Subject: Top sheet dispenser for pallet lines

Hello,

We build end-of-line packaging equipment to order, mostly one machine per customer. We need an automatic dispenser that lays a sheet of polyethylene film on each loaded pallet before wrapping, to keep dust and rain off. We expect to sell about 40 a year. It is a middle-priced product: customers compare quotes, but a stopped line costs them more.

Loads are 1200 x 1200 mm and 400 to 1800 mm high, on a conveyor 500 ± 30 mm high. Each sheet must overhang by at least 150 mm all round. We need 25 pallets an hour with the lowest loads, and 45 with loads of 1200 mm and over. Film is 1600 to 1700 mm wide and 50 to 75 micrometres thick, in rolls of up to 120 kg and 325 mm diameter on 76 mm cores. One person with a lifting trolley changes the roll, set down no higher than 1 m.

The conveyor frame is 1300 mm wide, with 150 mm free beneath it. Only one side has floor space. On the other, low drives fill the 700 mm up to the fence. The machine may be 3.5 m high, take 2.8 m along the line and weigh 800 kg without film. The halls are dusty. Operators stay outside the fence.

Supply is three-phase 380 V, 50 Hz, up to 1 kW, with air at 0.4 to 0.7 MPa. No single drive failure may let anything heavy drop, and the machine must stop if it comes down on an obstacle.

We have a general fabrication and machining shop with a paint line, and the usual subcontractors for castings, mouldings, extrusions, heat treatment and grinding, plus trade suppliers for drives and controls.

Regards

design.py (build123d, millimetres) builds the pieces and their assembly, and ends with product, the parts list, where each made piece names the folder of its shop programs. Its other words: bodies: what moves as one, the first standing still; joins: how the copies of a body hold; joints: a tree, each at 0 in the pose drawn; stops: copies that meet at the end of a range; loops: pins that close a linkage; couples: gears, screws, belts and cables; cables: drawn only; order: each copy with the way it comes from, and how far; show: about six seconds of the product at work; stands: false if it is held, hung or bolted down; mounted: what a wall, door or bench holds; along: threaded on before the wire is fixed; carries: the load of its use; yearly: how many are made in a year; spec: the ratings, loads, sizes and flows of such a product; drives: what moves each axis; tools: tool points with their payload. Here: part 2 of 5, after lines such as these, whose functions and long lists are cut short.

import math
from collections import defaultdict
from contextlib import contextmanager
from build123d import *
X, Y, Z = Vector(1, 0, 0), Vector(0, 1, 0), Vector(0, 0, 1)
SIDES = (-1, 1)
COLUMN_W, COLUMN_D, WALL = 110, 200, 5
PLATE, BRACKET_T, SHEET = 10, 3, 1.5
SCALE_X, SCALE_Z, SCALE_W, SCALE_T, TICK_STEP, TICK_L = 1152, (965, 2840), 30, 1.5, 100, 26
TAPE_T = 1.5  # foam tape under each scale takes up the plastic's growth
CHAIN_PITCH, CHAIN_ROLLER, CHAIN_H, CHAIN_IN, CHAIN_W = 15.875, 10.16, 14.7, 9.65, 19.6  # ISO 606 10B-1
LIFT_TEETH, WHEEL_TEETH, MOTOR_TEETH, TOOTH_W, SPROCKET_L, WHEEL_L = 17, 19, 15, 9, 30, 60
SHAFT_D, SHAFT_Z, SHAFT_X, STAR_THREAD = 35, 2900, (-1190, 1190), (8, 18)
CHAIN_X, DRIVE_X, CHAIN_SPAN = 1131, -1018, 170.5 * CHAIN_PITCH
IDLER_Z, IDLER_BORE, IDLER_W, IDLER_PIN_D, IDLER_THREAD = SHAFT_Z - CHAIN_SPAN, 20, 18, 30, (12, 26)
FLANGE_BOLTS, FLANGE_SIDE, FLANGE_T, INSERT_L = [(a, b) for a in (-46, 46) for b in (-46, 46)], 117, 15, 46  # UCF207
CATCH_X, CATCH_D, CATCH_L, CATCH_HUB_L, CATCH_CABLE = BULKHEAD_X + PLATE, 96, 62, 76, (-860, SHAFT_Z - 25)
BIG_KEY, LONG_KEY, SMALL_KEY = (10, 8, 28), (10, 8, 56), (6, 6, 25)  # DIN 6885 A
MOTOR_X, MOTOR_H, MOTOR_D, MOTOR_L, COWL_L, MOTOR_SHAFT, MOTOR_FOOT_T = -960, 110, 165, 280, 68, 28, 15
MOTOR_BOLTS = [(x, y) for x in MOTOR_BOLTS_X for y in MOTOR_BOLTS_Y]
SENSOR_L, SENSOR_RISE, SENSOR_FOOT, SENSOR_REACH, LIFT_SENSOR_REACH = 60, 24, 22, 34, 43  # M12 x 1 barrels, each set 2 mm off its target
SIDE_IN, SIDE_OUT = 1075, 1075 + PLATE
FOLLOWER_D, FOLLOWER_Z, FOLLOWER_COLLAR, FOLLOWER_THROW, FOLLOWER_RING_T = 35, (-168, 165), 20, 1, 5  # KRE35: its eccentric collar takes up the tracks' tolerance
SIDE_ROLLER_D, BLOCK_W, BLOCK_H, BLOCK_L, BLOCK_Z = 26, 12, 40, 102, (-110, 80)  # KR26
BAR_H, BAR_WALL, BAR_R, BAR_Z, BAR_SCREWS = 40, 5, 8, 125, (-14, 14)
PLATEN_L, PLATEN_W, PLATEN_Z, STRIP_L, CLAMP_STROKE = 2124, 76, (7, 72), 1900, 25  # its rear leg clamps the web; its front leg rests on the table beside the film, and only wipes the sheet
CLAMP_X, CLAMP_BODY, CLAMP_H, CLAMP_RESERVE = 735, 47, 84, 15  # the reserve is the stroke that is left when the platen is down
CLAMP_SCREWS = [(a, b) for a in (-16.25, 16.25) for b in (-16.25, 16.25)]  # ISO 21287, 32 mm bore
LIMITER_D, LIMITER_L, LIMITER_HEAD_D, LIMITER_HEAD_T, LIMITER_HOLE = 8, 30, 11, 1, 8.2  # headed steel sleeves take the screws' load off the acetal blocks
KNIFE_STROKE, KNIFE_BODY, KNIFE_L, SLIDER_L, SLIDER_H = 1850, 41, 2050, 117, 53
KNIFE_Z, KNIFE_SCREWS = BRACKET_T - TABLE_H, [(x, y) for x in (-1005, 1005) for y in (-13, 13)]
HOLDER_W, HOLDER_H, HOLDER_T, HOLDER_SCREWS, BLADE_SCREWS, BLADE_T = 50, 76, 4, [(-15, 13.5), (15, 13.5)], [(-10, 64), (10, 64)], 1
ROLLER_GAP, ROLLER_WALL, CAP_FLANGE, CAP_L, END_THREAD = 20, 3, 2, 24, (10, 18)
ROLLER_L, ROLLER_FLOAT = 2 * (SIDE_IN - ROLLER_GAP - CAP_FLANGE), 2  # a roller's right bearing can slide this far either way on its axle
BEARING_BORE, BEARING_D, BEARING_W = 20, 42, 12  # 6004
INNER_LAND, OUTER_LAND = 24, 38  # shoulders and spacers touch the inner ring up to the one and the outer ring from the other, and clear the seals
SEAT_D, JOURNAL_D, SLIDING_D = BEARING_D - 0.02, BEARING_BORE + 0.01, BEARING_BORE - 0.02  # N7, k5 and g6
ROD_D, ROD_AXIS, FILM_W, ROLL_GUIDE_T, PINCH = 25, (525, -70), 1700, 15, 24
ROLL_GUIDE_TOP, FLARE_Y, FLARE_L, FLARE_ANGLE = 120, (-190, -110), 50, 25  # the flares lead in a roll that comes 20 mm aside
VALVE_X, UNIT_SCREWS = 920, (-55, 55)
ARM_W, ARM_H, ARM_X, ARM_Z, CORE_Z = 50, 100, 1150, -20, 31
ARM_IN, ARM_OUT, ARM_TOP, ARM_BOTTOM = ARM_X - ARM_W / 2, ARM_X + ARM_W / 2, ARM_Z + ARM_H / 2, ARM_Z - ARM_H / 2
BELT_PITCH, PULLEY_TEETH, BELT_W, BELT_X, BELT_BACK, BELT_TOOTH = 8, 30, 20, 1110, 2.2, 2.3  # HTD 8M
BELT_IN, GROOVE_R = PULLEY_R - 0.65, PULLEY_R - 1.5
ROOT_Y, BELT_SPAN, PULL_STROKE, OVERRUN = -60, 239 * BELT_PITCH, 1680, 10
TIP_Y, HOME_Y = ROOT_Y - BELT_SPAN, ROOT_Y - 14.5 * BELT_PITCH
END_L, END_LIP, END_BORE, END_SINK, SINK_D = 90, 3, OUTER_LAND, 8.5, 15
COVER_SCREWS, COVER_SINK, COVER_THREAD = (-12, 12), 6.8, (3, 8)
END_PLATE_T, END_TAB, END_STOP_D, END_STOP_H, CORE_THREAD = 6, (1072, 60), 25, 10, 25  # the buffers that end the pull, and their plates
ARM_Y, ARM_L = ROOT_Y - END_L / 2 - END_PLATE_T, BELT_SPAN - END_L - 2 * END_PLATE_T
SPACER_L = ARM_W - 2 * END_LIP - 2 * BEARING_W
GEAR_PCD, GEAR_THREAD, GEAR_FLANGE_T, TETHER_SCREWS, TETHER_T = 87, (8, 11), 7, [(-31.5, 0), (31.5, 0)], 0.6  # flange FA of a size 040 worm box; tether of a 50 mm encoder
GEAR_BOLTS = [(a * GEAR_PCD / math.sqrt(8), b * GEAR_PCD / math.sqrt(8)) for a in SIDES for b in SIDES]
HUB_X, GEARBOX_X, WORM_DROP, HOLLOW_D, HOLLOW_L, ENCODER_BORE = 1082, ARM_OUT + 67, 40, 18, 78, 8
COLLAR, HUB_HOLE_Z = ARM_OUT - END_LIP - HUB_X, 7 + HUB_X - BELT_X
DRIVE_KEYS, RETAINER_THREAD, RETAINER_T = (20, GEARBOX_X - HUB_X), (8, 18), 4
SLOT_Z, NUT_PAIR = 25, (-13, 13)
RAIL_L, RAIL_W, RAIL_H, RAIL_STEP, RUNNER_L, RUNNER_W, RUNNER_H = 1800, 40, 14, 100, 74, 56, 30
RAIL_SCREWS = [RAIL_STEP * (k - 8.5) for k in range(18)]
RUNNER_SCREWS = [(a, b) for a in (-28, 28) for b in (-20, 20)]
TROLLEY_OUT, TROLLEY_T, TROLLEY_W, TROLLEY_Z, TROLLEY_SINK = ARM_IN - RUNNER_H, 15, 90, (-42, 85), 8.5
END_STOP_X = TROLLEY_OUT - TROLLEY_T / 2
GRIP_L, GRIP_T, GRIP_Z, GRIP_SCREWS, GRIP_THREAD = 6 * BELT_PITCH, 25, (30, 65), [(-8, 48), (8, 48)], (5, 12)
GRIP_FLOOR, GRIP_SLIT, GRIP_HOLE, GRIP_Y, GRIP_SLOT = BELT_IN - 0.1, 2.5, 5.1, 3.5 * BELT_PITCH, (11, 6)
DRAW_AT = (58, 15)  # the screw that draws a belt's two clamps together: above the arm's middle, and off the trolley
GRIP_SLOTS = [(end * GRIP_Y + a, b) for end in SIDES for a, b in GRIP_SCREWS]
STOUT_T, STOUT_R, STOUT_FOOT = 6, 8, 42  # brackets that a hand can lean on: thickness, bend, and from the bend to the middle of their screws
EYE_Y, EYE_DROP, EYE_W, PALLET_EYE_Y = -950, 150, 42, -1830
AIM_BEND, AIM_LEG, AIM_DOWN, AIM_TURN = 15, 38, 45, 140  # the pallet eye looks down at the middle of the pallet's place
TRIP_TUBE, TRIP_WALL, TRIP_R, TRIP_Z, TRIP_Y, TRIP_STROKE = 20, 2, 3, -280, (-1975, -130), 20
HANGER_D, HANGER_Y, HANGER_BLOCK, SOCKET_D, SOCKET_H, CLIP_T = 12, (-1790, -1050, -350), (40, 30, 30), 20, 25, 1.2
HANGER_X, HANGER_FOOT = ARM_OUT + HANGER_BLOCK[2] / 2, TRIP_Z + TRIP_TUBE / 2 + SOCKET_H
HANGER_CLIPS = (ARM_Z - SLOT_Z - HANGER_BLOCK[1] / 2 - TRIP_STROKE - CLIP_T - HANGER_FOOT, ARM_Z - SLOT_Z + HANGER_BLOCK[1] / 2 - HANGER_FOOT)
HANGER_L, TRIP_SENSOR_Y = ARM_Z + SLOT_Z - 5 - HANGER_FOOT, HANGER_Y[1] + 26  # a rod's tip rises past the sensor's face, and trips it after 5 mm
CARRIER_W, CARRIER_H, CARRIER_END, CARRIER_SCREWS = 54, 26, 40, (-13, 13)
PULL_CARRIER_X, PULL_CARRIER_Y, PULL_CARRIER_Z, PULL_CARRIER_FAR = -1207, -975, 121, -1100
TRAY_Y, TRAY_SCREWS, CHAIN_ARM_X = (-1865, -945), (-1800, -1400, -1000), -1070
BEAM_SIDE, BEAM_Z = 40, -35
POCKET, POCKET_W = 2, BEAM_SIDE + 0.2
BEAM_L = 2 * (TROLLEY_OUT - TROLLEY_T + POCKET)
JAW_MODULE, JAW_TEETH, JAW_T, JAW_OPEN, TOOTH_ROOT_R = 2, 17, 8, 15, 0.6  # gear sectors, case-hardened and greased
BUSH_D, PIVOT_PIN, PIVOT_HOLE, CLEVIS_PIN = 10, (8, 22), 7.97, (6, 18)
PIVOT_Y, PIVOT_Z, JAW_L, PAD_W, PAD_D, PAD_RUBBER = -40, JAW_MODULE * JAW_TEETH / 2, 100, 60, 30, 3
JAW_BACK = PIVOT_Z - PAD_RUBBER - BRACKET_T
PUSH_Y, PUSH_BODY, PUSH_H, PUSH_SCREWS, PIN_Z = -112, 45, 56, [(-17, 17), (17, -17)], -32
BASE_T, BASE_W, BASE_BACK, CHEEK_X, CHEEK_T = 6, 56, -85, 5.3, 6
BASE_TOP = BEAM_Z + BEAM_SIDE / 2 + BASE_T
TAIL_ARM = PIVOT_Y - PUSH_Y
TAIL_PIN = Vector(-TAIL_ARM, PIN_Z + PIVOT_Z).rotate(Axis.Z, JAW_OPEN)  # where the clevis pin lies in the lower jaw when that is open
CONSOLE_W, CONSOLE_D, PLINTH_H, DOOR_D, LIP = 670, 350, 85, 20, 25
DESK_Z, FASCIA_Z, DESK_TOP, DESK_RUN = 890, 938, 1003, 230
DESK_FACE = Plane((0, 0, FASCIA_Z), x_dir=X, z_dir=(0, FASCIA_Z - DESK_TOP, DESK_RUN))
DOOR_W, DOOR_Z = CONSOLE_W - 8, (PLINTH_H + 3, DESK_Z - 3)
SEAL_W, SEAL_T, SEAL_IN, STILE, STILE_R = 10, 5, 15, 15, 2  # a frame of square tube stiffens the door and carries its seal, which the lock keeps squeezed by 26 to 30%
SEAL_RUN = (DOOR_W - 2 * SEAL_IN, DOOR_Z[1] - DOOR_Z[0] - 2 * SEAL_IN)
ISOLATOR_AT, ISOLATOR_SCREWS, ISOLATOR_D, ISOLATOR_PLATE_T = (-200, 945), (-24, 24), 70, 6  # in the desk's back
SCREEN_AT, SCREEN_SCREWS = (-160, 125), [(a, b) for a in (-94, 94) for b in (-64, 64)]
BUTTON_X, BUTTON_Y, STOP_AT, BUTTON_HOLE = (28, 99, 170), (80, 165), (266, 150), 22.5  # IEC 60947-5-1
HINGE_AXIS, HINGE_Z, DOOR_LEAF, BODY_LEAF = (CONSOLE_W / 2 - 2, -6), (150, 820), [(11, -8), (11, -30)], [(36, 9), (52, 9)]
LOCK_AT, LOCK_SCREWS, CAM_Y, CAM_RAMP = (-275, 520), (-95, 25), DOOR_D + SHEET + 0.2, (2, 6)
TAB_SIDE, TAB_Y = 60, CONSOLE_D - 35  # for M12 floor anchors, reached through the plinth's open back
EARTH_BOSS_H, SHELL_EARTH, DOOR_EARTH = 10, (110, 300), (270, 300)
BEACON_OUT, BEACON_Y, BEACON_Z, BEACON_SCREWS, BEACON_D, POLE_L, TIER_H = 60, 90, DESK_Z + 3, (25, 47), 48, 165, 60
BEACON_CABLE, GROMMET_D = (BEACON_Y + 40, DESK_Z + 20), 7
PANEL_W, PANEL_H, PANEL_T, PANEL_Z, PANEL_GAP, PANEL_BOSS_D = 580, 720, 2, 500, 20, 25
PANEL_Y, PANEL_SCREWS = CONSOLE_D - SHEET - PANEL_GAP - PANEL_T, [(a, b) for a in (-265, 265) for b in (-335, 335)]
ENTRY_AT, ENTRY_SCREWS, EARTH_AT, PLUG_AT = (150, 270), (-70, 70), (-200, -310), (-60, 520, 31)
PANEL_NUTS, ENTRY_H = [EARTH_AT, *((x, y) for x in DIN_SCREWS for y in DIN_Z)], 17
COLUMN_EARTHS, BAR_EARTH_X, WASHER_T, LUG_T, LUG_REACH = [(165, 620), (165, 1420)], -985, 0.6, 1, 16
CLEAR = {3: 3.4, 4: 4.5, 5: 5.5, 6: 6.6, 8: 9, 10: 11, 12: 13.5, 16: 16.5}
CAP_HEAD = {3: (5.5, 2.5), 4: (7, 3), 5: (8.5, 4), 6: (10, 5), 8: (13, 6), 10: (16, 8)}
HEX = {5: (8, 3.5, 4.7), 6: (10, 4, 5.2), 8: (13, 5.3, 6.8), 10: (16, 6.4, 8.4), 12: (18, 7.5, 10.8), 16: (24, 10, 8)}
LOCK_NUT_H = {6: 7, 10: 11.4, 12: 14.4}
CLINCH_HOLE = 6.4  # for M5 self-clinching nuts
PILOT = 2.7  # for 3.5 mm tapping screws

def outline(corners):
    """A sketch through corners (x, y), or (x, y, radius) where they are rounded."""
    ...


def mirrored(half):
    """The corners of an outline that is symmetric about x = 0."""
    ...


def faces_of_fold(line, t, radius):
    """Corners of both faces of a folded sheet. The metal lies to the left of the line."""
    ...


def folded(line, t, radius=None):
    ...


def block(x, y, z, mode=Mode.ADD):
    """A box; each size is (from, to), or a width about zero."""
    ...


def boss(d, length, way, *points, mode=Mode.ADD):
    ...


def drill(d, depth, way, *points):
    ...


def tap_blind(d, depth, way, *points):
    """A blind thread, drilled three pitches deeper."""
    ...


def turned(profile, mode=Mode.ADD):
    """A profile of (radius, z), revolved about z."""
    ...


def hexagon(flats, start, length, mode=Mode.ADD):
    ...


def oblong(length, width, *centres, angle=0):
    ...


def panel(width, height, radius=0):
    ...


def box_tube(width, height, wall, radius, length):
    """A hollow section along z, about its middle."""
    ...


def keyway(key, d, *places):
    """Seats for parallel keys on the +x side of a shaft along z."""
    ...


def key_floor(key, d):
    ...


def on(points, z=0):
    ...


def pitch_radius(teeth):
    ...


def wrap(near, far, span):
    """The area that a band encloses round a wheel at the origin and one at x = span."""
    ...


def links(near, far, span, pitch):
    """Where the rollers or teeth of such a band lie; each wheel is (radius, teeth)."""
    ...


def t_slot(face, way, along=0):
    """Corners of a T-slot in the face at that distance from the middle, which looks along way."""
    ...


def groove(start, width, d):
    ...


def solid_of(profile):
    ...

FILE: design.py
def axle_profile(play):
    """The inner ring stands still under its load, so its seat is a sliding one, with that play at the shoulder."""
    shoulder, length = BEARING_IN - play, BEARING_IN + BEARING_W + play + 1
    return [(INNER_LAND / 2 - 0.5, 0), (INNER_LAND / 2, 0.5), (INNER_LAND / 2, shoulder), (SLIDING_D / 2, shoulder), (SLIDING_D / 2, length - 1), (SLIDING_D / 2 - 1, length)]


BEARING_IN = ROLLER_GAP + CAP_FLANGE
STUB_AXLE, FLOATING_AXLE = axle_profile(0), axle_profile(ROLLER_FLOAT)


def roller_axle(profile):
    with BuildPart() as axle:
        solid_of(profile)
        tap_blind(*END_THREAD, Z, (0, 0, 0))
    return axle.part


def make_stub_axle():
    return roller_axle(STUB_AXLE)


def make_floating_axle():
    return roller_axle(FLOATING_AXLE)


def make_guide_rod():
    with BuildPart() as rod:
        Cylinder(ROD_D / 2, 2 * SIDE_IN)
        for side in SIDES:
            tap_blind(*END_THREAD, -Z * side, (0, 0, side * SIDE_IN))
    return rod.part


def roll_guide(side):
    """The origin lies on the guide rod. Its top is bent outward, along z on the right."""
    face, knee = -side * ROLL_GUIDE_T / 2, ROLL_GUIDE_TOP + 15
    tip = Vector(knee, face) + (X * FLARE_L).rotate(Axis.Z, side * FLARE_ANGLE)
    with BuildPart() as guide:
        extrude(outline([(36, -22, 4), (36, 22, 4), (0, 22), (FLARE_Y[1], ROLL_GUIDE_TOP), (FLARE_Y[0], ROLL_GUIDE_TOP), (FLARE_Y[0], -6, 10), (-35, -6), (-20, -22)]), ROLL_GUIDE_T / 2, both=True)
        extrude(Plane.YZ.offset(FLARE_Y[0]) * folded([(ROLL_GUIDE_TOP, face), (knee, face), (tip.X, tip.Y)][::side], ROLL_GUIDE_T), FLARE_Y[1] - FLARE_Y[0])
        fillet(guide.faces().sort_by(Axis.Y)[-1].edges().sort_by(SortBy.LENGTH)[:2], 15)
        drill(ROD_D + 0.2, ROLL_GUIDE_T, Z, (0, 0, -ROLL_GUIDE_T / 2))
        block((0, 36), 3, ROLL_GUIDE_T, Mode.SUBTRACT)
        drill(6, 44, -Y, (PINCH, 22, 0))
        drill(CLEAR[6], 22, -Y, (PINCH, 22, 0))
    return guide.part


def make_left_roll_guide():
    return roll_guide(-1)


def make_right_roll_guide():
    return roll_guide(1)


# ---------------------------------------------------------------- arms


def arm_section():
    """x points outward. The rail covers the slot in the inner face."""
    room = [(-10, 1.5), (22, 1.5), (22, 14), (18, 14), (10, 18), (10, 24), (-3, 24), (-7, 28), (-7, 35), (-11, 43), (-11, 47), (-22, 47), (-22, 11), (-18, 11), (-10, 7)]
    corner = [(11, 47), (11, 43), (8, 35), (18, 36), (22, 36), (22, 47)]
    cuts = [outline(t_slot(ARM_H / 2, Y * up)) for up in SIDES] + [outline(t_slot(ARM_W / 2, X, up * SLOT_Z)) for up in SIDES]
    cuts += [outline(t_slot(ARM_W / 2, -X))]
    cuts += [outline([(x, up * y, 1) for x, y in void]) for void in (room, corner) for up in SIDES]
    with BuildSketch() as section:
        RectangleRounded(ARM_W, ARM_H, 3)
        add(cuts, mode=Mode.SUBTRACT)
        with Locations((0, CORE_Z), (0, -CORE_Z)):
            Circle(3.4, mode=Mode.SUBTRACT)
    return section.sketch


def make_arm():
    with BuildPart() as arm:
        extrude(arm_section(), ARM_L)
        drill(8, CORE_THREAD, Z, (0, CORE_Z, 0), (0, -CORE_Z, 0))
        drill(8, CORE_THREAD, -Z, (0, CORE_Z, ARM_L), (0, -CORE_Z, ARM_L))
    return arm.part


def make_buffer_plate():
    """It is clamped between the arm and an end block; x points outward, and its tab reaches in between the belt's strands."""
    tip, tab = END_TAB[0] - ARM_X, END_TAB[1] / 2
    half = [(ARM_W / 2, ARM_H / 2, 3), (-ARM_W / 2, ARM_H / 2, 3), (-ARM_W / 2, tab, 2), (tip, tab, 10)]
    with BuildPart() as plate:
        extrude(outline(half + [(x, -y, r) for x, y, r in reversed(half)]), END_PLATE_T / 2, both=True)
        drill(CLEAR[8], END_PLATE_T, Z, *((0, up * CORE_Z, -END_PLATE_T / 2) for up in SIDES))
        drill(6, END_PLATE_T, Z, (END_STOP_X - ARM_X, 0, -END_PLATE_T / 2))
    return plate.part


def end_block():
    """The bearings' bore runs along z; the profile butts against the -x face."""
    seat = SEAT_D / 2
    extrude(panel(END_L, ARM_H), ARM_W)
    turned([(0, 0), (END_BORE / 2, 0), (END_BORE / 2, END_LIP), (seat, END_LIP), (seat, ARM_W - 0.5), (seat + 0.5, ARM_W), (0, ARM_W)], Mode.SUBTRACT)
    cores = [(END_L / 2, up * CORE_Z, ARM_W / 2) for up in SIDES]
    drill(CLEAR[8], END_L, -X, *cores)
    drill(SINK_D, END_SINK, -X, *cores)


def make_tip_block():
    with BuildPart() as end:
        end_block()
        tap_blind(*COVER_THREAD, -X, *((END_L / 2, y, ARM_W / 2) for y in COVER_SCREWS))
    return end.part


def make_root_block():
    with BuildPart() as end:  # the gearbox bolts to the left one, the encoder's tether to the right one
        end_block()
        tap_blind(*GEAR_THREAD, -Z, *on(GEAR_BOLTS, ARM_W))
        tap_blind(*COVER_THREAD, -Z, *on(TETHER_SCREWS, ARM_W))
    return end.part


def make_tip_cover():
    with BuildPart() as cover:
        extrude(panel(ARM_W, ARM_H, 2), BRACKET_T)
        with Locations(*((0, y, BRACKET_T) for y in COVER_SCREWS)):
            CounterSinkHole(CLEAR[3] / 2, COVER_SINK / 2, counter_sink_angle=90)
    return cover.part


SPACER_OUTSIDE, SPACER_INSIDE = [(BEARING_D / 2 - 0.1, 0), (BEARING_D / 2 - 0.1, SPACER_L)], [(OUTER_LAND / 2, 0), (OUTER_LAND / 2, SPACER_L)]


def make_bearing_spacer():
    with BuildPart() as spacer:
        turned(SPACER_OUTSIDE + SPACER_INSIDE[::-1])
    return spacer.part


INNER_OUTSIDE, INNER_INSIDE = [(INNER_LAND / 2, 0), (INNER_LAND / 2, SPACER_L)], [(BEARING_BORE / 2 + 0.2, 0), (BEARING_BORE / 2 + 0.2, SPACER_L)]


def make_inner_spacer():
    with BuildPart() as spacer:  # the second bearing is pressed on up to it
        turned(INNER_OUTSIDE + INNER_INSIDE[::-1])
    return spacer.part


def root_shaft(shoulder, d, length):
    """From the pulley's end: its seat, the bearings' seat, a collar up to the shoulder, and a stub for a bore of that diameter."""
    hub, stub = ARM_IN + END_LIP - HUB_X, d / 2 - 0.01
    return [(SLIDING_D / 2 - 1, 0), (SLIDING_D / 2, 1), (SLIDING_D / 2, hub - 1), (JOURNAL_D / 2, hub), (JOURNAL_D / 2, COLLAR), (12, COLLAR), (12, shoulder), (stub, shoulder), (stub, length - 1), (stub - 1, length)]


DRIVE_SHAFT = root_shaft(DRIVE_KEYS[1] - HOLLOW_L / 2, HOLLOW_D, DRIVE_KEYS[1] + HOLLOW_L / 2 - 1)
ENCODER_SHAFT = root_shaft(COLLAR + 4, ENCODER_BORE, COLLAR + 27)


def make_drive_shaft():
    with BuildPart() as shaft:
        solid_of(DRIVE_SHAFT)
        keyway(SMALL_KEY, BEARING_BORE, DRIVE_KEYS[0])
        keyway(SMALL_KEY, HOLLOW_D, DRIVE_KEYS[1])
        tap_blind(*RETAINER_THREAD, -Z, (0, 0, DRIVE_SHAFT[-1][1]))
    return shaft.part


def make_encoder_shaft():
    with BuildPart() as shaft:
        solid_of(ENCODER_SHAFT)
        keyway(SMALL_KEY, BEARING_BORE, DRIVE_KEYS[0])
    return shaft.part


TIE_ROD_D, TIE_PIN, TIE_PIN_HOLE = BEARING_BORE - 0.04, (6, 40), 5.97  # its ends slide into the arms' bearings; a cross pin drives each pulley
TIE_ROD = [(TIE_ROD_D / 2 - 0.5, -ARM_OUT), (TIE_ROD_D / 2, 2 - ARM_OUT), (TIE_ROD_D / 2, ARM_OUT - 2), (TIE_ROD_D / 2 - 0.5, ARM_OUT)]


def make_tie_rod():
    with BuildPart() as rod:
        solid_of(TIE_ROD)
        drill(TIE_PIN_HOLE, BEARING_BORE, -X, *((BEARING_BORE / 2, 0, side * (BELT_X + HUB_HOLE_Z)) for side in SIDES))
    return rod.part


def make_trolley():
    """y = 0 is the rail's middle; the gripper bar's pocket is in the face z = 0."""
    bar = (0, BEAM_Z - ARM_Z)
    with BuildPart() as trolley:
        block(TROLLEY_W, TROLLEY_Z, (0, TROLLEY_T))
        extrude(Pos(*bar) * panel(POCKET_W, POCKET_W, 4), POCKET, mode=Mode.SUBTRACT)
        drill(CLEAR[5], TROLLEY_T, Z, *on(RUNNER_SCREWS))
        extrude(oblong(*GRIP_SLOT, *GRIP_SLOTS), TROLLEY_T, mode=Mode.SUBTRACT)
        drill(CLEAR[8], TROLLEY_T, Z, (*bar, 0))
        drill(SINK_D, TROLLEY_SINK, -Z, (*bar, TROLLEY_T))
    return trolley.part


GRIP_TEETH = [(BELT_PITCH * (k - 2.5), GROOVE_R) for k in range(6)]
GRIP_DEPTH = GRIP_T - (BELT_X - BELT_W / 2 - TROLLEY_OUT - 0.5)


def make_belt_clamp():
    with BuildPart() as clamp:  # one end of the belt slides in sideways, teeth and all
        block(GRIP_L, GRIP_Z, (0, GRIP_T))
        drill(GRIP_HOLE, GRIP_DEPTH, -Z, *on(GRIP_TEETH, GRIP_T))
        block(GRIP_L, (GRIP_FLOOR, GRIP_FLOOR + GRIP_SLIT), (GRIP_T - GRIP_DEPTH, GRIP_T), Mode.SUBTRACT)
        tap_blind(*GRIP_THREAD, Z, *on(GRIP_SCREWS))
        drill(CLEAR[6], GRIP_L, X, (-GRIP_L / 2, *DRAW_AT))
    return clamp.part


def beam_section():
    cuts = [outline(t_slot(BEAM_SIDE / 2, way)) for way in (X, Y, -X, -Y)]
    with BuildSketch() as section:
        RectangleRounded(BEAM_SIDE, BEAM_SIDE, 4.5)
        add(cuts, mode=Mode.SUBTRACT)
        Circle(3.4, mode=Mode.SUBTRACT)
        with GridLocations(28, 28, 2, 2):
            RectangleRounded(6, 6, 1.5, mode=Mode.SUBTRACT)
    return section.sketch


def make_gripper_bar():
    with BuildPart() as bar:
        extrude(beam_section(), BEAM_L / 2, both=True)
        for side in SIDES:
            drill(8, 24, -Z * side, (0, 0, side * BEAM_L / 2))
    return bar.part


def make_gripper_base():
    """The origin lies under the cylinder."""
    front = HOME_Y - BEAM_SIDE / 2 - PUSH_Y
    with BuildPart() as base:
        extrude(outline(mirrored([(BASE_W / 2, front, 5), (BASE_W / 2, BASE_BACK - PUSH_Y, 3)])), BASE_T)
        drill(24, BASE_T, Z, (0, 0, 0))
        drill(CLEAR[5], BASE_T, Z, *on(PUSH_SCREWS), *((x, HOME_Y - PUSH_Y, 0) for x in NUT_PAIR))
    return base.part


def make_gripper_cheek():
    """The origin lies between the pivots."""
    edge, under = BASE_BACK - PIVOT_Y, BASE_TOP - BASE_T
    with BuildPart() as cheek:
        extrude(outline([(edge - 14, under), (edge - 14, under - 15, 3), (13, under - 15, 10), (13, PIVOT_Z + 13, 10), (-12, PIVOT_Z + 13, 6), (edge, BASE_TOP + 8), (edge, under)]), CHEEK_T)
        drill(PIVOT_HOLE, CHEEK_T, Z, (0, PIVOT_Z, 0), (0, -PIVOT_Z, 0))
    return cheek.part


def gear_tooth():
    """An involute tooth on the x axis, thinned for 0.25 mm of backlash."""
    base = PIVOT_Z * math.cos(math.radians(20))
    involute = lambda r: math.tan(a := math.acos(base / r)) - a
    half = lambda r: (math.pi * JAW_MODULE / 2 - 0.125) / (2 * PIVOT_Z) + involute(PIVOT_Z) - involute(r)
    flank = [(r * math.cos(half(r)), r * math.sin(half(r))) for r in (base, PIVOT_Z + 0.3, PIVOT_Z + JAW_MODULE)]
    root = (12, flank[0][1] - 0.25)
    with BuildSketch() as tooth:
        with BuildLine():
            ThreePointArc(*((x, -y) for x, y in flank))
            Line((flank[2][0], -flank[2][1]), flank[2])
            ThreePointArc(*flank[::-1])
            Polyline(flank[0], root, (root[0], -root[1]), (flank[0][0], -flank[0][1]))
        make_face()
    return tooth.sketch


def jaw(up, teeth):
    """A jaw as it lies when shut, about its pivot; up is the side on which the film lies."""
    finger = outline([(x, up * y) for x, y in [(0, -11), (JAW_L - 40, -3), (JAW_L - 3, JAW_BACK - 6), (JAW_L - 3, JAW_BACK), (JAW_L - PAD_D + 3, JAW_BACK), (JAW_L - 45, 8), (20, 3), (0, 3)]])
    tooth, root = gear_tooth(), PIVOT_Z - 1.25 * JAW_MODULE
    with BuildSketch() as sketch:
        Circle(root)
        add([Rot(0, 0, up * 90 + k * 360 / JAW_TEETH) * tooth for k in teeth])
        fillet([v for v in sketch.vertices() if abs(Vector(v).length - root) < 0.01 and up * v.Y > 0.01], TOOTH_ROOT_R)
        add(finger)
    extrude(sketch.sketch, JAW_T / 2, both=True)


def make_upper_jaw():
    with BuildPart() as lever:
        jaw(-1, range(-3, 3))
        drill(BUSH_D, JAW_T, Z, (0, 0, -JAW_T / 2))
    return lever.part


def make_lower_jaw():
    """The slot in its tail lies level when it is shut, so that the piston rod is not pushed aside."""
    run, middle = TAIL_PIN.X + TAIL_ARM, (TAIL_PIN.X / 2 - TAIL_ARM / 2, TAIL_PIN.Y)
    with BuildPart() as lever:
        jaw(1, [k + 0.5 for k in range(-3, 4)])
        with BuildSketch() as tail:
            SlotCenterPoint(TAIL_PIN / 2, TAIL_PIN, 16)
            add(oblong(run + 22, 20, middle))
            add(oblong(run + 8.2, 6.2, middle), mode=Mode.SUBTRACT)
        extrude(tail.sketch, JAW_T / 2, both=True)
        drill(BUSH_D, JAW_T, Z, (0, 0, -JAW_T / 2))
    return lever.part


def make_jaw_plate():
    with BuildPart() as plate:
        extrude(panel(PAD_W, PAD_D, 4), BRACKET_T)
    return plate.part


def make_jaw_pad():
    with BuildPart() as pad:
        extrude(panel(PAD_W, PAD_D, 4), PAD_RUBBER)
    return pad.part


def make_chain_arm():
    """It stands on the gripper bar and holds the moving end of the cable chain."""
    rise, reach = PULL_CARRIER_Z - BEAM_Z - BEAM_SIDE / 2, PULL_CARRIER_X - CHAIN_ARM_X
    with BuildPart() as arm:
        extrude(Plane.XZ * folded([(reach - CARRIER_W / 2, rise - STOUT_T), (0, rise - STOUT_T), (0, 0), (STOUT_FOOT + 24, 0)], STOUT_T, STOUT_R), BEAM_SIDE / 2, both=True)
        drill(CLEAR[5], STOUT_T, Z, *((STOUT_FOOT + d, 0, 0) for d in NUT_PAIR))
        drill(5, STOUT_T, -Z, *((reach + d, 0, rise) for d in CARRIER_SCREWS))
    return arm.part


def make_chain_tray():
    """The origin lies over the arm's slot, at the tray's front end."""
    middle = PULL_CARRIER_X + ARM_X
    with BuildPart() as tray:
        extrude(Plane.XZ * folded([(12, BRACKET_T), (middle - 33, BRACKET_T), (middle - 33, -20)], BRACKET_T), TRAY_Y[0] - TRAY_Y[1])
        drill(CLEAR[5], BRACKET_T, Z, *((0, y - TRAY_Y[0], 0) for y in TRAY_SCREWS))
        drill(CLINCH_HOLE, BRACKET_T, Z, *((middle + d, PULL_CARRIER_Y - TRAY_Y[0], 0) for d in CARRIER_SCREWS))
    return tray.part


def make_eye_bracket():
    with BuildPart() as bracket:
        extrude(Plane.YZ * folded([(STOUT_FOOT + 24, 0), (0, 0), (0, -EYE_DROP)], STOUT_T, STOUT_R), EYE_W / 2, both=True)
        extrude(Plane.XZ * oblong(70, 6, (0, -70), angle=90), -STOUT_T, mode=Mode.SUBTRACT)
        drill(CLEAR[5], STOUT_T, -Z, *((0, STOUT_FOOT + d, 0) for d in NUT_PAIR))
        drill(5, STOUT_T, Y, (0, 0, 15 - EYE_DROP))
    return bracket.part


AIM = X.rotate(Axis.Y, AIM_DOWN)
AIM_SEAT = Plane(X * AIM_BEND + AIM * (AIM_LEG - 12) + Y.cross(AIM) * BRACKET_T, x_dir=AIM, z_dir=Y.cross(AIM))


def make_aim_bracket():
    """It hangs under the arm, and is swung about its screw."""
    tip = X * AIM_BEND + AIM * AIM_LEG
    with BuildPart() as bracket:
        extrude(Plane.XZ * folded([(tip.X, tip.Z), (AIM_BEND, 0), (-10, 0)], BRACKET_T), 11, both=True)
        drill(CLEAR[5], BRACKET_T, -Z, (0, 0, 0))
        drill(5, BRACKET_T, -AIM_SEAT.z_dir, AIM_SEAT.origin)
    return bracket.part


def make_hanger_guide():
    width, height, depth = HANGER_BLOCK
    with BuildPart() as guide:
        extrude(panel(width, height), depth)
        drill(HANGER_D + 1, height, Y, (0, -height / 2, depth / 2))
        drill(CLEAR[5], depth, Z, *((x, 0, 0) for x in NUT_PAIR))
    return guide.part


HANGER_M, HANGER_THREAD = 10, 16
HANGER = [(HANGER_M / 2 - 1, -HANGER_THREAD), (HANGER_M / 2, 1 - HANGER_THREAD), (HANGER_M / 2, 0), (HANGER_D / 2, 0), (HANGER_D / 2, HANGER_L - 1), (HANGER_D / 2 - 1, HANGER_L)]
HANGER_RELIEF = (-3, 3, 7.8)
HANGER_GROOVES = [(HANGER_CLIPS[0] - 0.05, CLIP_T + 0.05, 10), (HANGER_CLIPS[1], CLIP_T + 0.05, 10)]  # DIN 6799


def make_hanger():
    with BuildPart() as rod:
        solid_of(HANGER)
        for cut in (HANGER_RELIEF, *HANGER_GROOVES):
            groove(*cut)
    return rod.part


def make_socket():
    with BuildPart() as socket:
        boss(SOCKET_D, SOCKET_H, Z, (0, 0, 0))
        drill(HANGER_M, SOCKET_H, Z, (0, 0, 0))
    return socket.part


def make_front_bar():
    with BuildPart() as bar:
        box_tube(TRIP_TUBE, TRIP_TUBE, TRIP_WALL, TRIP_R, 2 * HANGER_X + TRIP_TUBE)
    return bar.part


def make_side_bar():
    with BuildPart() as bar:
        box_tube(TRIP_TUBE, TRIP_TUBE, TRIP_WALL, TRIP_R, TRIP_Y[1] - TRIP_Y[0] - TRIP_TUBE / 2)
    return bar.part


def make_trip_plate():
    """The origin lies on the left bar's outer face, below the pull shaft."""
    with BuildPart() as plate:  # it covers the pull motor from below; one corner is cut off beside the console
        extrude(outline([(0, 50), (-80, 50), (-110, 10), (-110, -275), (0, -275)]), BRACKET_T / 2, both=True)
    return plate.part


# ---------------------------------------------------------------- console

DESK_LINE = [(CONSOLE_D, DESK_Z), (CONSOLE_D, DESK_TOP), (DESK_RUN, DESK_TOP), (0, FASCIA_Z), (0, DESK_Z)]


def make_plinth():
    half = CONSOLE_W / 2
    with BuildPart() as plinth:
        extrude(folded([(-half, CONSOLE_D), (-half, 0), (half, 0), (half, CONSOLE_D)], PANEL_T), PLINTH_H - PANEL_T)
    return plinth.part


def make_anchor_tab():
    with BuildPart() as tab:
        extrude(panel(TAB_SIDE, TAB_SIDE), WALL)
        drill(CLEAR[12], WALL, Z, (0, 0, 0))
    return tab.part


def make_console_floor():
    with BuildPart() as floor:
        extrude(outline(mirrored([(CONSOLE_W / 2, 0, 4), (CONSOLE_W / 2, CONSOLE_D)])), PANEL_T)
        extrude(Pos(*ENTRY_AT) * panel(116, 40, 4), PANEL_T, mode=Mode.SUBTRACT)
        drill(CLINCH_HOLE, PANEL_T, Z, *((ENTRY_AT[0] + d, ENTRY_AT[1], 0) for d in ENTRY_SCREWS))
    return floor.part


def make_console_shell():
    half = CONSOLE_W / 2
    with BuildPart() as shell:
        extrude(folded(mirrored([(half - LIP, DOOR_D), (half, DOOR_D), (half, CONSOLE_D)]), SHEET), DESK_Z - PLINTH_H)
        drill(PILOT, SHEET, -X, *((half, y, z + d - PLINTH_H) for z in HINGE_Z for y, d in BODY_LEAF))
    return shell.part


def make_door_sill():
    with BuildPart() as sill:  # two of them close the frame on which the door's seal bears
        block(CONSOLE_W - 2 * LIP, (0, LIP), (0, SHEET))
    return sill.part


def make_soffit():
    with BuildPart() as soffit:  # it closes the desk above the door
        block((BRACKET_T - CONSOLE_W / 2, CONSOLE_W / 2 - SHEET), (SHEET, DOOR_D + SHEET), (0, SHEET))
    return soffit.part


def make_desk():
    with BuildPart() as desk:
        extrude(Plane.YZ * folded(DESK_LINE, SHEET), CONSOLE_W / 2, both=True)
        extrude(DESK_FACE * Pos(*SCREEN_AT) * panel(172, 116, 3), -SHEET, mode=Mode.SUBTRACT)
        spots = lambda points: [DESK_FACE.from_local_coords(p) for p in points]
        drill(CLEAR[4], SHEET, -DESK_FACE.z_dir, *spots((SCREEN_AT[0] + a, SCREEN_AT[1] + b) for a, b in SCREEN_SCREWS))
        drill(BUTTON_HOLE, SHEET, -DESK_FACE.z_dir, *spots([STOP_AT, *((a, b) for a in BUTTON_X for b in BUTTON_Y)]))
        drill(13, SHEET, -Y, (ISOLATOR_AT[0], CONSOLE_D, ISOLATOR_AT[1]))
        drill(CLEAR[4], SHEET, -Y, *((ISOLATOR_AT[0] + d, CONSOLE_D, ISOLATOR_AT[1]) for d in ISOLATOR_SCREWS))
    return desk.part


def desk_cheek(t):
    extrude(outline([(y, z - DESK_Z, *radius) for y, z, *radius in faces_of_fold(DESK_LINE, SHEET, SHEET)[1]]), t)


def make_right_cheek():
    with BuildPart() as cheek:
        desk_cheek(SHEET)
    return cheek.part


def make_left_cheek():
    with BuildPart() as cheek:  # thicker, since it carries the beacon
        desk_cheek(BRACKET_T)
        drill(CLEAR[5], BRACKET_T, Z, *((BEACON_Y, BEACON_Z - DESK_Z + z, 0) for z in BEACON_SCREWS))
        drill(GROMMET_D, BRACKET_T, Z, (BEACON_CABLE[0], BEACON_CABLE[1] - DESK_Z, 0))
    return cheek.part


def make_door():
    """A pan about its middle; its face is y = 0."""
    w, h, relief = DOOR_W / 2, (DOOR_Z[1] - DOOR_Z[0]) / 2, 2 * SHEET + 1
    with BuildPart() as door:
        extrude(folded([(-w, DOOR_D), (-w, 0), (w, 0), (w, DOOR_D)], SHEET), h - relief, both=True)
        extrude(Plane.YZ * folded([(DOOR_D, h), (0, h), (0, -h), (DOOR_D, -h)], SHEET), w - relief, both=True)
        middle = sum(DOOR_Z) / 2
        drill(BUTTON_HOLE, SHEET, Y, (LOCK_AT[0], 0, LOCK_AT[1] - middle))
        drill(CLEAR[4], SHEET, Y, *((LOCK_AT[0], 0, LOCK_AT[1] + d - middle) for d in LOCK_SCREWS))
        drill(PILOT, SHEET, -X, *((w, y, z + d - middle) for z in HINGE_Z for y, d in DOOR_LEAF))
    return door.part


def make_door_stile():
    with BuildPart() as stile:
        box_tube(STILE, STILE, SHEET, STILE_R, SEAL_RUN[1] + STILE)
    return stile.part


def make_door_rail():
    with BuildPart() as rail:
        box_tube(STILE, STILE, SHEET, STILE_R, SEAL_RUN[0] - STILE)
    return rail.part


def make_mounting_panel():
    with BuildPart() as board:
        extrude(panel(PANEL_W, PANEL_H, 5), PANEL_T)
        drill(CLEAR[6], PANEL_T, Z, *on(PANEL_SCREWS))
        drill(CLINCH_HOLE, PANEL_T, Z, *on(PANEL_NUTS))
    return board.part


def make_panel_boss():
    with BuildPart() as stud:
        boss(PANEL_BOSS_D, PANEL_GAP, Z, (0, 0, 0))
        drill(6, PANEL_GAP, Z, (0, 0, 0))
    return stud.part

def make_earth_boss():
    with BuildPart() as stud:
        boss(PANEL_BOSS_D, EARTH_BOSS_H, Z, (0, 0, 0))
        drill(5, EARTH_BOSS_H, Z, (0, 0, 0))
    return stud.part


def make_beacon_bracket():
    with BuildPart() as bracket:
        extrude(Plane.XZ * folded([(-BEACON_OUT - 20, 0), (0, 0), (0, 58)], STOUT_T, STOUT_R), 20, both=True)
        drill(CLEAR[16], STOUT_T, Z, (-BEACON_OUT, 0, 0))
        drill(CLEAR[5], STOUT_T, -X, *((0, 0, z) for z in BEACON_SCREWS))
    return bracket.part


# ---------------------------------------------------------------- standard parts


def make_screw(d, length):
    head, key = CAP_HEAD[d]
    with BuildPart() as screw:
        turned([(0, -length), (d / 2, -length), (d / 2, 0), (head / 2, 0), (head / 2, d), (0, d)])
        hexagon(key, d / 2, d / 2, Mode.SUBTRACT)
    return screw.part


def make_bolt(d, length):
    with BuildPart() as bolt:
        boss(d, length, -Z, (0, 0, 0))
        hexagon(HEX[d][0], 0, HEX[d][1])
    return bolt.part


def make_nut(d, height=None):
    with BuildPart() as nut:
        hexagon(HEX[d][0], 0, height or HEX[d][2])
        drill(d, height or HEX[d][2], Z, (0, 0, 0))
    return nut.part


def make_lock_nut(d):
    flats, _, height = HEX[d]
    with BuildPart() as nut:
        hexagon(flats, 0, height)
        turned([(0, height), (0.47 * flats, height), (0.4 * flats, LOCK_NUT_H[d]), (0, LOCK_NUT_H[d])])
        drill(d, LOCK_NUT_H[d], Z, (0, 0, 0))
    return nut.part


def make_set_screw(d, length):
    with BuildPart() as screw:
        boss(d, length, -Z, (0, 0, 0))
        hexagon(d / 2, -d / 2, d / 2, Mode.SUBTRACT)
    return screw.part


def make_cover_screw():
    with BuildPart() as screw:
        turned([(0, -10), (1.5, -10), (1.5, -1.86), (3.36, 0), (0, 0)])
        hexagon(2, -1.2, 1.2, Mode.SUBTRACT)
    return screw.part


def make_tapping_screw():
    with BuildPart() as screw:
        turned([(0, -9.5), (0.35, -9.5), (1.75, -6.7), (1.75, 0), (3.3, 0), (3.3, 1.7), (2.25, 2.9), (0, 2.9)])
    return screw.part


def make_clip(bore, outside, t):
    with BuildPart() as clip:
        boss(outside, t, Z, (0, 0, 0))
        drill(bore, t, Z, (0, 0, 0))
        block((0, outside), 0.85 * bore, (0, t), Mode.SUBTRACT)
    return clip.part


def make_key(key):
    with BuildPart() as bar:
        extrude(oblong(key[2], key[0], (0, 0)), key[1])
    return bar.part


def make_ring(bore, outside, width, edge=0):
    with BuildPart() as ring:
        turned([(bore / 2, 0), (outside / 2, 0), (outside / 2, width), (bore / 2, width)])
        if edge:
            chamfer(ring.edges().filter_by(GeomType.CIRCLE), edge)
    return ring.part


def make_clinch_nut():
    with BuildPart() as nut:
        turned([(2.5, -0.9), (CLINCH_HOLE / 2, -0.9), (CLINCH_HOLE / 2, 0), (4.35, 0), (4.35, 2), (2.5, 2)])
    return nut.part


def make_earth_lug():
    with BuildPart() as lug:
        extrude(oblong(14, 10, (2, 0)), LUG_T)
        boss(5, LUG_REACH - 7, X, (7, 0, 2.2))
        drill(5.3, LUG_T, Z, (0, 0, 0))
    return lug.part


def make_grommet():
    neck = GROMMET_D / 2 + 0.2
    with BuildPart() as grommet:
        turned([(2.05, -5), (GROMMET_D / 2, -5), (neck, -4), (neck, 0), (6, 0), (6, 2), (2.05, 2)])
    return grommet.part


def make_screw_sleeve():
    with BuildPart() as sleeve:
        boss(LIMITER_D, LIMITER_L, Z, (0, 0, 0))
        boss(LIMITER_HEAD_D, LIMITER_HEAD_T, Z, (0, 0, LIMITER_L))
        drill(CLEAR[5], LIMITER_L + LIMITER_HEAD_T, Z, (0, 0, 0))
    return sleeve.part


def make_scale_tape():
    with BuildPart() as tape:
        block((0, SCALE_Z[1] - SCALE_Z[0]), SCALE_W, (0, TAPE_T))
    return tape.part


def make_tube_plug():
    ribs = TRIP_TUBE - 2 * TRIP_WALL + 0.08
    with BuildPart() as plug:
        extrude(panel(TRIP_TUBE, TRIP_TUBE, TRIP_R), 3)
        extrude(panel(ribs, ribs, TRIP_R - TRIP_WALL + 0.04), -12)
    return plug.part


def make_dowel(d, length):
    with BuildPart() as pin:
        solid_of([(0.4 * d, 0), (d / 2, d / 10), (d / 2, length - d / 10), (0.4 * d, length)])
    return pin.part


def make_bush():
    """Its flange bears on z = 0. The bore is C8: pressed in, it closes by 0.035 mm and leaves 0.04 mm round its pin."""
    inside, outside = (PIVOT_PIN[0] + 0.09) / 2, BUSH_D / 2 + 0.02
    with BuildPart() as bush:
        turned([(inside, -8.5), (outside, -8.5), (outside, 0), (7.5, 0), (7.5, 1), (inside, 1)])
    return bush.part


def make_slot_nut(d, places):
    with BuildPart() as nut:
        extrude(Plane.YZ.offset(min(places) - 10) * outline(mirrored([(7.5, -3), (7.5, -6), (5.4, -10.5)])), max(places) - min(places) + 20)
        drill(d, 11, -Z, *((x, 0, 0) for x in places))
    return nut.part


def make_buffer(d, height, stud, length):
    with BuildPart() as buffer:
        turned([(0, -length), (stud / 2, -length), (stud / 2, 0), (d / 2, 0), (d / 2, height, 1.5), (0, height)])
    return buffer.part


def track_roller(d, width, stud, length):
    turned([(0, -length), (stud / 2, -length), (stud / 2, 0), (0.38 * d, 0), (0.38 * d, 0.6), (d / 2, 0.6), (d / 2, 0.6 + width), (0.38 * d, 0.6 + width), (0.38 * d, 1.2 + width), (0, 1.2 + width)])
    hexagon(stud / 2, -length, 5, Mode.SUBTRACT)


def make_follower():
    with BuildPart() as follower:
        track_roller(FOLLOWER_D, 18, 16, 32.5)
        boss(FOLLOWER_COLLAR - 0.03, 14, -Z, (0, FOLLOWER_THROW, 0))
    return follower.part


def make_side_roller():
    with BuildPart() as roller:
        track_roller(SIDE_ROLLER_D, 12, 10, 23)
    return roller.part


def make_drag_brake():
    with BuildPart() as plunger:
        solid_of([(4.5, -ROLLER_GAP - PLATE), (4.5, -24), (6, -24), (6, 0)])
        hexagon(17, 0, 5)
    return plunger.part


# ---------------------------------------------------------------- bought drive parts


def toothed_rim(teeth):
    """A sprocket's teeth, with a gap on the x axis."""
    r = pitch_radius(teeth)
    with BuildSketch() as rim:
        Circle(r + 4.8)
        with PolarLocations(r, teeth):
            Circle(CHAIN_ROLLER / 2 + 0.15, mode=Mode.SUBTRACT)
            Polygon((-2, -4.8), (8, -9.6), (8, 9.6), (-2, 4.8), align=None, mode=Mode.SUBTRACT)
    extrude(rim.sketch, TOOTH_W / 2, both=True)


HUB_SCREW_Z = 17


def make_sprocket(teeth, bore, key, key_side=1, length=SPROCKET_L):
    with BuildPart() as sprocket:
        toothed_rim(teeth)
        boss(bore + 24, length, Z, (0, 0, -TOOTH_W / 2))
        drill(bore, length, Z, (0, 0, -TOOTH_W / 2))
        block((0, key_side * (key_floor(key, bore) + key[1] + 0.3)), key[0], (-TOOTH_W / 2, length), Mode.SUBTRACT)
        drill(8, bore, -X * key_side, (0, 0, HUB_SCREW_Z))
    return sprocket.part


def make_idler_sprocket():
    with BuildPart() as sprocket:
        toothed_rim(LIFT_TEETH)
        drill(IDLER_PIN_D + 0.2, TOOTH_W, Z, (0, 0, -TOOTH_W / 2))
    return sprocket.part


def make_chain(near, far, span):
    radii = pitch_radius(near), pitch_radius(far)
    rollers = links((radii[0], near), (radii[1], far), span, CHAIN_PITCH)
    outside, inside = (wrap(radii[0] + d, radii[1] + d, span) for d in (CHAIN_H / 2, -CHAIN_H / 2))
    with BuildPart() as chain:
        with BuildSketch(Plane.XY.offset(CHAIN_IN / 2), Plane.XY.offset(-CHAIN_W / 2)):
            add(outside)
            add(inside, mode=Mode.SUBTRACT)
        extrude(amount=(CHAIN_W - CHAIN_IN) / 2)
        boss(CHAIN_ROLLER, CHAIN_IN, Z, *on(rollers, -CHAIN_IN / 2))
    return chain.part


def make_flange_housing():
    with BuildPart() as housing:
        extrude(panel(FLANGE_SIDE, FLANGE_SIDE, 12), FLANGE_T)
        turned([(0, FLANGE_T), (46, FLANGE_T), (42, 34), (0, 34)])
        drill(48.2, 34, Z, (0, 0, 0))
        drill(14, FLANGE_T, Z, *on(FLANGE_BOLTS))
    return housing.part


def make_flange_insert():
    with BuildPart() as ring:
        turned([(SHAFT_D / 2, 2), (24, 2), (24, INSERT_L), (SHAFT_D / 2, INSERT_L)])
        drill(6, 25, -X, (0, 0, 40))
    return ring.part


CATCH_HUB_D, CATCH_SCREW_Z, CATCH_SWITCH = 59, CATCH_HUB_L - 7, 62


def make_safety_catch():
    """Its pawls fly out and lock the hub if the shaft runs away; its switch then opens."""
    with BuildPart() as case:
        extrude(panel(FLANGE_SIDE, FLANGE_SIDE, 12), FLANGE_T)
        turned([(0, FLANGE_T), (CATCH_D / 2, FLANGE_T), (CATCH_D / 2, CATCH_L, 4), (0, CATCH_L)])
        block(28, (-40, -CATCH_SWITCH - 10), (FLANGE_T, CATCH_L))
        drill(CATCH_HUB_D + 0.2, CATCH_L, Z, (0, 0, 0))
        drill(14, FLANGE_T, Z, *on(FLANGE_BOLTS))
    return case.part


def make_catch_hub():
    with BuildPart() as hub:
        turned([(SHAFT_D / 2, 2), (CATCH_HUB_D / 2, 2), (CATCH_HUB_D / 2, CATCH_HUB_L), (SHAFT_D / 2, CATCH_HUB_L)])
        block((0, key_floor(LONG_KEY, SHAFT_D) + LONG_KEY[1] + 0.3), LONG_KEY[0], (0, CATCH_HUB_L), Mode.SUBTRACT)
        drill(8, SHAFT_D, -X, (0, 0, CATCH_SCREW_Z))
    return hub.part


def make_lift_motor():
    """Its shaft points to -x from the origin."""
    r = MOTOR_D / 2
    with BuildPart() as motor:
        revolve(outline([(0, MOTOR_SHAFT / 2 + 0.2), (0, 40), (25, 45), (25, r - 6, 10), (100, r), (100, r + 2), (112, r + 2), (112, r - 2), (MOTOR_L, r - 2), (MOTOR_L, 0), (40, 0), (40, MOTOR_SHAFT / 2 + 0.2)]), Axis.X)
        extrude(Pos(95, 0, -MOTOR_H) * panel(150, 170, 10), MOTOR_FOOT_T)
        block((30, 130), 96, (-MOTOR_H, -40))
        block((165, 255), (60, 125), 85)  # terminal box
        boss(22, r + 10, Z, (92, 0, 0))  # breather
        boss(20, r, -Y, (76, 0, 18))  # oil sight plug
        block((140, 215), (-60, -r), (-40, 5))  # pad for the rating plate
        drill(CLEAR[10], MOTOR_FOOT_T, Z, *on(MOTOR_BOLTS, -MOTOR_H))
    return motor.part


def make_cowl(d, length):
    with BuildPart() as cowl:
        r = d / 2
        turned([(r - 2, 0), (r, 0), (r, length - 20), (r - 12, length, 5), (0, length), (0, length - 2), (r - 14, length - 2), (r - 2, length - 21)])
        turned([(0, 0), (r - 1, 0), (r - 1, 4), (0, 4)])
        extrude(Plane.XY.offset(length - 2) * oblong(0.45 * d, 4, *((0, k * d / 14) for k in range(-4, 5))), 2, mode=Mode.SUBTRACT)
        for k in range(3):  # the heads of its screws
            way = X.rotate(Axis.Z, 68 + 120 * k)
            boss(9, 3.5, way, way * (r - 1) + Z * (length - 26))
    return cowl.part


def make_lift_motor_shaft():
    end = DRIVE_X - TOOTH_W / 2 - MOTOR_X - 4
    with BuildPart() as shaft:
        boss(MOTOR_SHAFT, 39.8 - end, X, (end, 0, 0))
        block((end + 4, end + 40), 8, (0, MOTOR_SHAFT / 2 + 3))
    return shaft.part


PULLEY_HUB, PULLEY_NOSE = BELT_X - HUB_X, ARM_IN + END_LIP - BELT_X


def pulley_blank(nose):
    """About the belt's middle; the hub points to -z."""
    with BuildSketch() as rim:
        Circle(BELT_IN - 0.05)
        with PolarLocations(GROOVE_R, PULLEY_TEETH):
            Circle(BELT_TOOTH + 0.3, mode=Mode.SUBTRACT)
    extrude(rim.sketch, 11, both=True)
    turned([(0, -PULLEY_HUB), (19, -PULLEY_HUB), (20, 1 - PULLEY_HUB), (20, -13), (42, -13), (42, -11), (0, -11)])
    turned([(0, 11), (42, 11), (42, 13), (INNER_LAND / 2, 13), (INNER_LAND / 2, nose), (0, nose)])
    drill(BEARING_BORE, PULLEY_HUB + nose, Z, (0, 0, -PULLEY_HUB))


def make_pulley():
    with BuildPart() as pulley:
        pulley_blank(PULLEY_NOSE)
        block((0, key_floor(SMALL_KEY, BEARING_BORE) + SMALL_KEY[1] + 0.3), SMALL_KEY[0], (-PULLEY_HUB, PULLEY_NOSE), Mode.SUBTRACT)
        for way in (-X, Y):
            drill(6, 21, way, (0, 0, HUB_HOLE_Z))
    return pulley.part


def make_tip_pulley():
    with BuildPart() as pulley:  # its short nose leaves the arms room to be set
        pulley_blank(PULLEY_NOSE - 2)
        drill(TIE_PIN[0], TIE_PIN[1], X, (-TIE_PIN[1] / 2, 0, HUB_HOLE_Z))
    return pulley.part


def make_belt():
    outside, inside = wrap(BELT_IN + BELT_BACK, BELT_IN + BELT_BACK, BELT_SPAN), wrap(BELT_IN, BELT_IN, BELT_SPAN)
    with BuildPart() as belt:
        with BuildSketch():
            add(outside)
            add(inside, mode=Mode.SUBTRACT)
            with Locations(*links((GROOVE_R, PULLEY_TEETH), (GROOVE_R, PULLEY_TEETH), BELT_SPAN, BELT_PITCH)):
                Circle(BELT_TOOTH)
        extrude(amount=BELT_W / 2, both=True)
    return belt.part


PULL_MOTOR_END, PULL_COWL_D, PULL_COWL_L = 205, 124, 60  # IEC frame 63, long stack


def make_pull_motor():
    """The hollow shaft lies along z, the motor along -x and below it (+y)."""
    middle = GEARBOX_X - ARM_OUT
    with BuildPart() as motor:
        extrude(panel(95, 95, 14), GEAR_FLANGE_T)
        boss(64, middle, Z, (0, 0, 0))
        extrude(Pos(0, 11, middle) * panel(100, 122, 14), 35.5, both=True)
        boss(70, HOLLOW_L / 2, Z, (0, 0, middle))
        boss(80, 30, -X, (-45, WORM_DROP, middle))
        boss(PULL_COWL_D - 5, PULL_MOTOR_END - 70, -X, (-70, WORM_DROP, middle))
        block((-175, -100), (-45, 0), (middle - 35, middle + 35))  # terminal box
        drill(30.4, middle + HOLLOW_L / 2, Z, (0, 0, 0))
        drill(60, 4, Z, (0, 0, 0))
        drill(CLEAR[8], GEAR_FLANGE_T, Z, *on(GEAR_BOLTS))
    return motor.part


def make_hollow_shaft():
    with BuildPart() as shaft:
        Cylinder(15, HOLLOW_L)
        Cylinder(HOLLOW_D / 2, HOLLOW_L, mode=Mode.SUBTRACT)
        chamfer(shaft.edges().filter_by(GeomType.CIRCLE), 0.5)
        block((0, key_floor(SMALL_KEY, HOLLOW_D) + SMALL_KEY[1] + 0.3), SMALL_KEY[0], HOLLOW_L, Mode.SUBTRACT)
    return shaft.part


ENCODER_D, ENCODER_Z, ENCODER_SCREW_Z = 50, (12, 36), 6.5


def make_encoder():
    r = ENCODER_D / 2
    with BuildPart() as encoder:
        turned([(7.1, ENCODER_Z[0]), (r, ENCODER_Z[0]), (r, ENCODER_Z[1], 3), (0, ENCODER_Z[1]), (0, 30), (7.1, 30)])
        for side in SIDES:  # the springy tether
            block((side * (r - 1), side * (r + 12)), 14, (0, TETHER_T))
            block((side * (r - 1), side * (r - 1 + TETHER_T)), 14, (0, ENCODER_Z[0] + 1))
        drill(CLEAR[3], TETHER_T, Z, *on(TETHER_SCREWS))
    return encoder.part


def make_encoder_hub():
    with BuildPart() as hub:
        turned([(ENCODER_BORE / 2, 2), (10, 2), (10, ENCODER_Z[0] - 0.2), (7, ENCODER_Z[0] - 0.2), (7, 29.8), (ENCODER_BORE / 2, 29.8)])
        drill(4, 11, Y, (0, 0, ENCODER_SCREW_Z))
    return hub.part


def make_rail():
    with BuildPart() as rail:
        extrude(Plane.YZ * outline(mirrored([(RAIL_W / 2, 0), (RAIL_W / 2, 6), (RAIL_W / 2 - 2.5, 8.5), (RAIL_W / 2, 11), (RAIL_W / 2, RAIL_H)])), RAIL_L / 2, both=True)
        drill(CLEAR[5], RAIL_H, Z, *((x, 0, 0) for x in RAIL_SCREWS))
        drill(9.5, 6, -Z, *((x, 0, RAIL_H) for x in RAIL_SCREWS))
    return rail.part


def make_runner():
    half = RAIL_W / 2 + 0.05
    with BuildPart() as runner:
        extrude(Plane.YZ * outline(mirrored([(half, RAIL_H + 0.05), (half, 11), (half - 2.5, 8.5), (half, 6), (half, 4), (RUNNER_W / 2, 4), (RUNNER_W / 2, RUNNER_H)])), RUNNER_L / 2, both=True)
        drill(5, 12, -Z, *on(RUNNER_SCREWS, RUNNER_H))
    return runner.part


def compact_cylinder(side, height, stroke, screws, thread):
    """The rod leaves the face z = 0 downward; the piston runs from z = 10."""
    with BuildPart() as barrel:
        extrude(panel(side, side, 6), height)
        drill(12.1, 10, Z, (0, 0, 0))
        drill(32, stroke + 10, Z, (0, 0, 10))
        drill(thread, 12, Z, *on(screws))
        for x in (-8, 8):  # grooves for the reed switches
            block((x - 2, x + 2), (-side / 2, 3 - side / 2), (0, height), Mode.SUBTRACT)
        boss(10, 10, -X, (-side / 2, 0, 8), (-side / 2, 0, height - 8))  # G1/8 push-in fittings
    return barrel.part


def make_clamp_cylinder():
    return compact_cylinder(CLAMP_BODY, CLAMP_H, CLAMP_STROKE + CLAMP_RESERVE, CLAMP_SCREWS, 6)


def make_clamp_piston():
    reach = BAR_Z + BAR_H / 2 - PLATEN_Z[1]
    with BuildPart() as piston:
        solid_of([(6, -reach), (6, CLAMP_RESERVE + 10), (15.95, CLAMP_RESERVE + 10), (15.95, CLAMP_RESERVE + 20)])
        drill(8, 16, Z, (0, 0, -reach))
    return piston.part


def make_jaw_cylinder():
    return compact_cylinder(PUSH_BODY, PUSH_H, 25, PUSH_SCREWS, 5)


def make_jaw_piston():
    pin = PIN_Z - BASE_TOP
    with BuildPart() as piston:
        solid_of([(6, pin + 15), (6, 35), (15.95, 35), (15.95, 45)])
        block(CLEVIS_PIN[1], 14, (pin - 7, pin + 19))
        block(JAW_T + 2, 14, (pin - 7, pin + 14), Mode.SUBTRACT)
        drill(CLEVIS_PIN[0] - 0.03, CLEVIS_PIN[1], X, (-CLEVIS_PIN[1] / 2, 0, pin))
    return piston.part


def make_knife_cylinder():
    stop = (KNIFE_STROKE + SLIDER_L) / 2
    with BuildPart() as barrel:
        block(KNIFE_L, KNIFE_BODY, (0, KNIFE_BODY))
        drill(25, 2 * stop, X, (-stop, 0, KNIFE_BODY / 2))
        block(2 * stop, 6, (KNIFE_BODY / 2, KNIFE_BODY), Mode.SUBTRACT)
        for side in SIDES:
            block((side * stop, side * KNIFE_L / 2), KNIFE_BODY, (0, SLIDER_H - 3))
        drill(5, 9, Z, *on(KNIFE_SCREWS))
    return barrel.part


def make_knife_slider():
    with BuildPart() as slider:
        boss(24.9, SLIDER_L, X, (-SLIDER_L / 2, 0, KNIFE_BODY / 2))
        block(SLIDER_L, 5.9, (KNIFE_BODY / 2, SLIDER_H))
        block(SLIDER_L, KNIFE_BODY - 4, (KNIFE_BODY + 0.1, SLIDER_H))
        drill(5, 9, -Z, *on(HOLDER_SCREWS, SLIDER_H))
    return slider.part


def make_blade():
    """Both slanted edges are ground from both faces."""
    low, top = BLADE_SCREWS[0][1] - 9, HOLDER_H + 30
    with BuildPart() as blade:
        for y, inset in ((-BLADE_T / 2, 3), (0, 0), (BLADE_T / 2, 3)):
            with BuildSketch(Plane.XZ.offset(-y)):
                Polygon((inset - 28, low), (28 - inset, low), (5 - inset, top), (inset - 5, top), align=None)
        loft(ruled=True)
        drill(CLEAR[4], BLADE_T, Y, *((x, -BLADE_T / 2, z) for x, z in BLADE_SCREWS))
    return blade.part


# ---------------------------------------------------------------- bought electrics and pneumatics


def make_barrel_sensor(reach):
    """Its lock nut bears on z = 0, and its face lies that far below."""
    with BuildPart() as sensor:
        solid_of([(6, -reach), (6, SENSOR_L - reach - 6), (4.5, SENSOR_L - reach - 6), (4.5, SENSOR_L - reach)])
        hexagon(17, 0, 4)
    return sensor.part


def make_block_sensor(lens):
    with BuildPart() as sensor:
        extrude(panel(36, 22, 3), 20)
        if lens:
            boss(12, 2, X, (18, 0, 10))
        drill(CLEAR[5], 20, Z, (0, 0, 0))
    return sensor.part


def make_beam_eye():
    with BuildPart() as eye:
        extrude(panel(40, 28, 3), 17)
        boss(12, 2, X, (20, 0, 8.5))
        drill(CLEAR[5], 17, Z, (0, 0, 0))
    return eye.part


def unit_foot(width):
    """A foot 5 mm thick with two screw holes, which several bought units share."""
    extrude(panel(126, width, 4), 5)
    drill(CLEAR[5], 5, Z, *((x, 0, 0) for x in UNIT_SCREWS))


SPLITTER_PORTS, SMALL_PORTS = [(x, y) for x in (-40, -24, -8, 8, 24, 40) for y in (-9, 9)], [(x, 0) for x in (-36, -12, 12, 36)]


def make_splitter(ports, width):
    with BuildPart() as box:
        unit_foot(width)
        block(96, width, (0, 20))
        boss(12, 10, Z, *on(ports, 20))
    return box.part


VALVE_PORTS = (-36, -18, 0, 18, 36)


def make_valve_block():
    with BuildPart() as valves:
        unit_foot(46)
        block(94, 46, (0, 18))
        for x in (-20, 20):
            block((x - 9, x + 9), 40, (18, 34))
        boss(10, 8, Y, *((x, 23, 10) for x in VALVE_PORTS))
    return valves.part
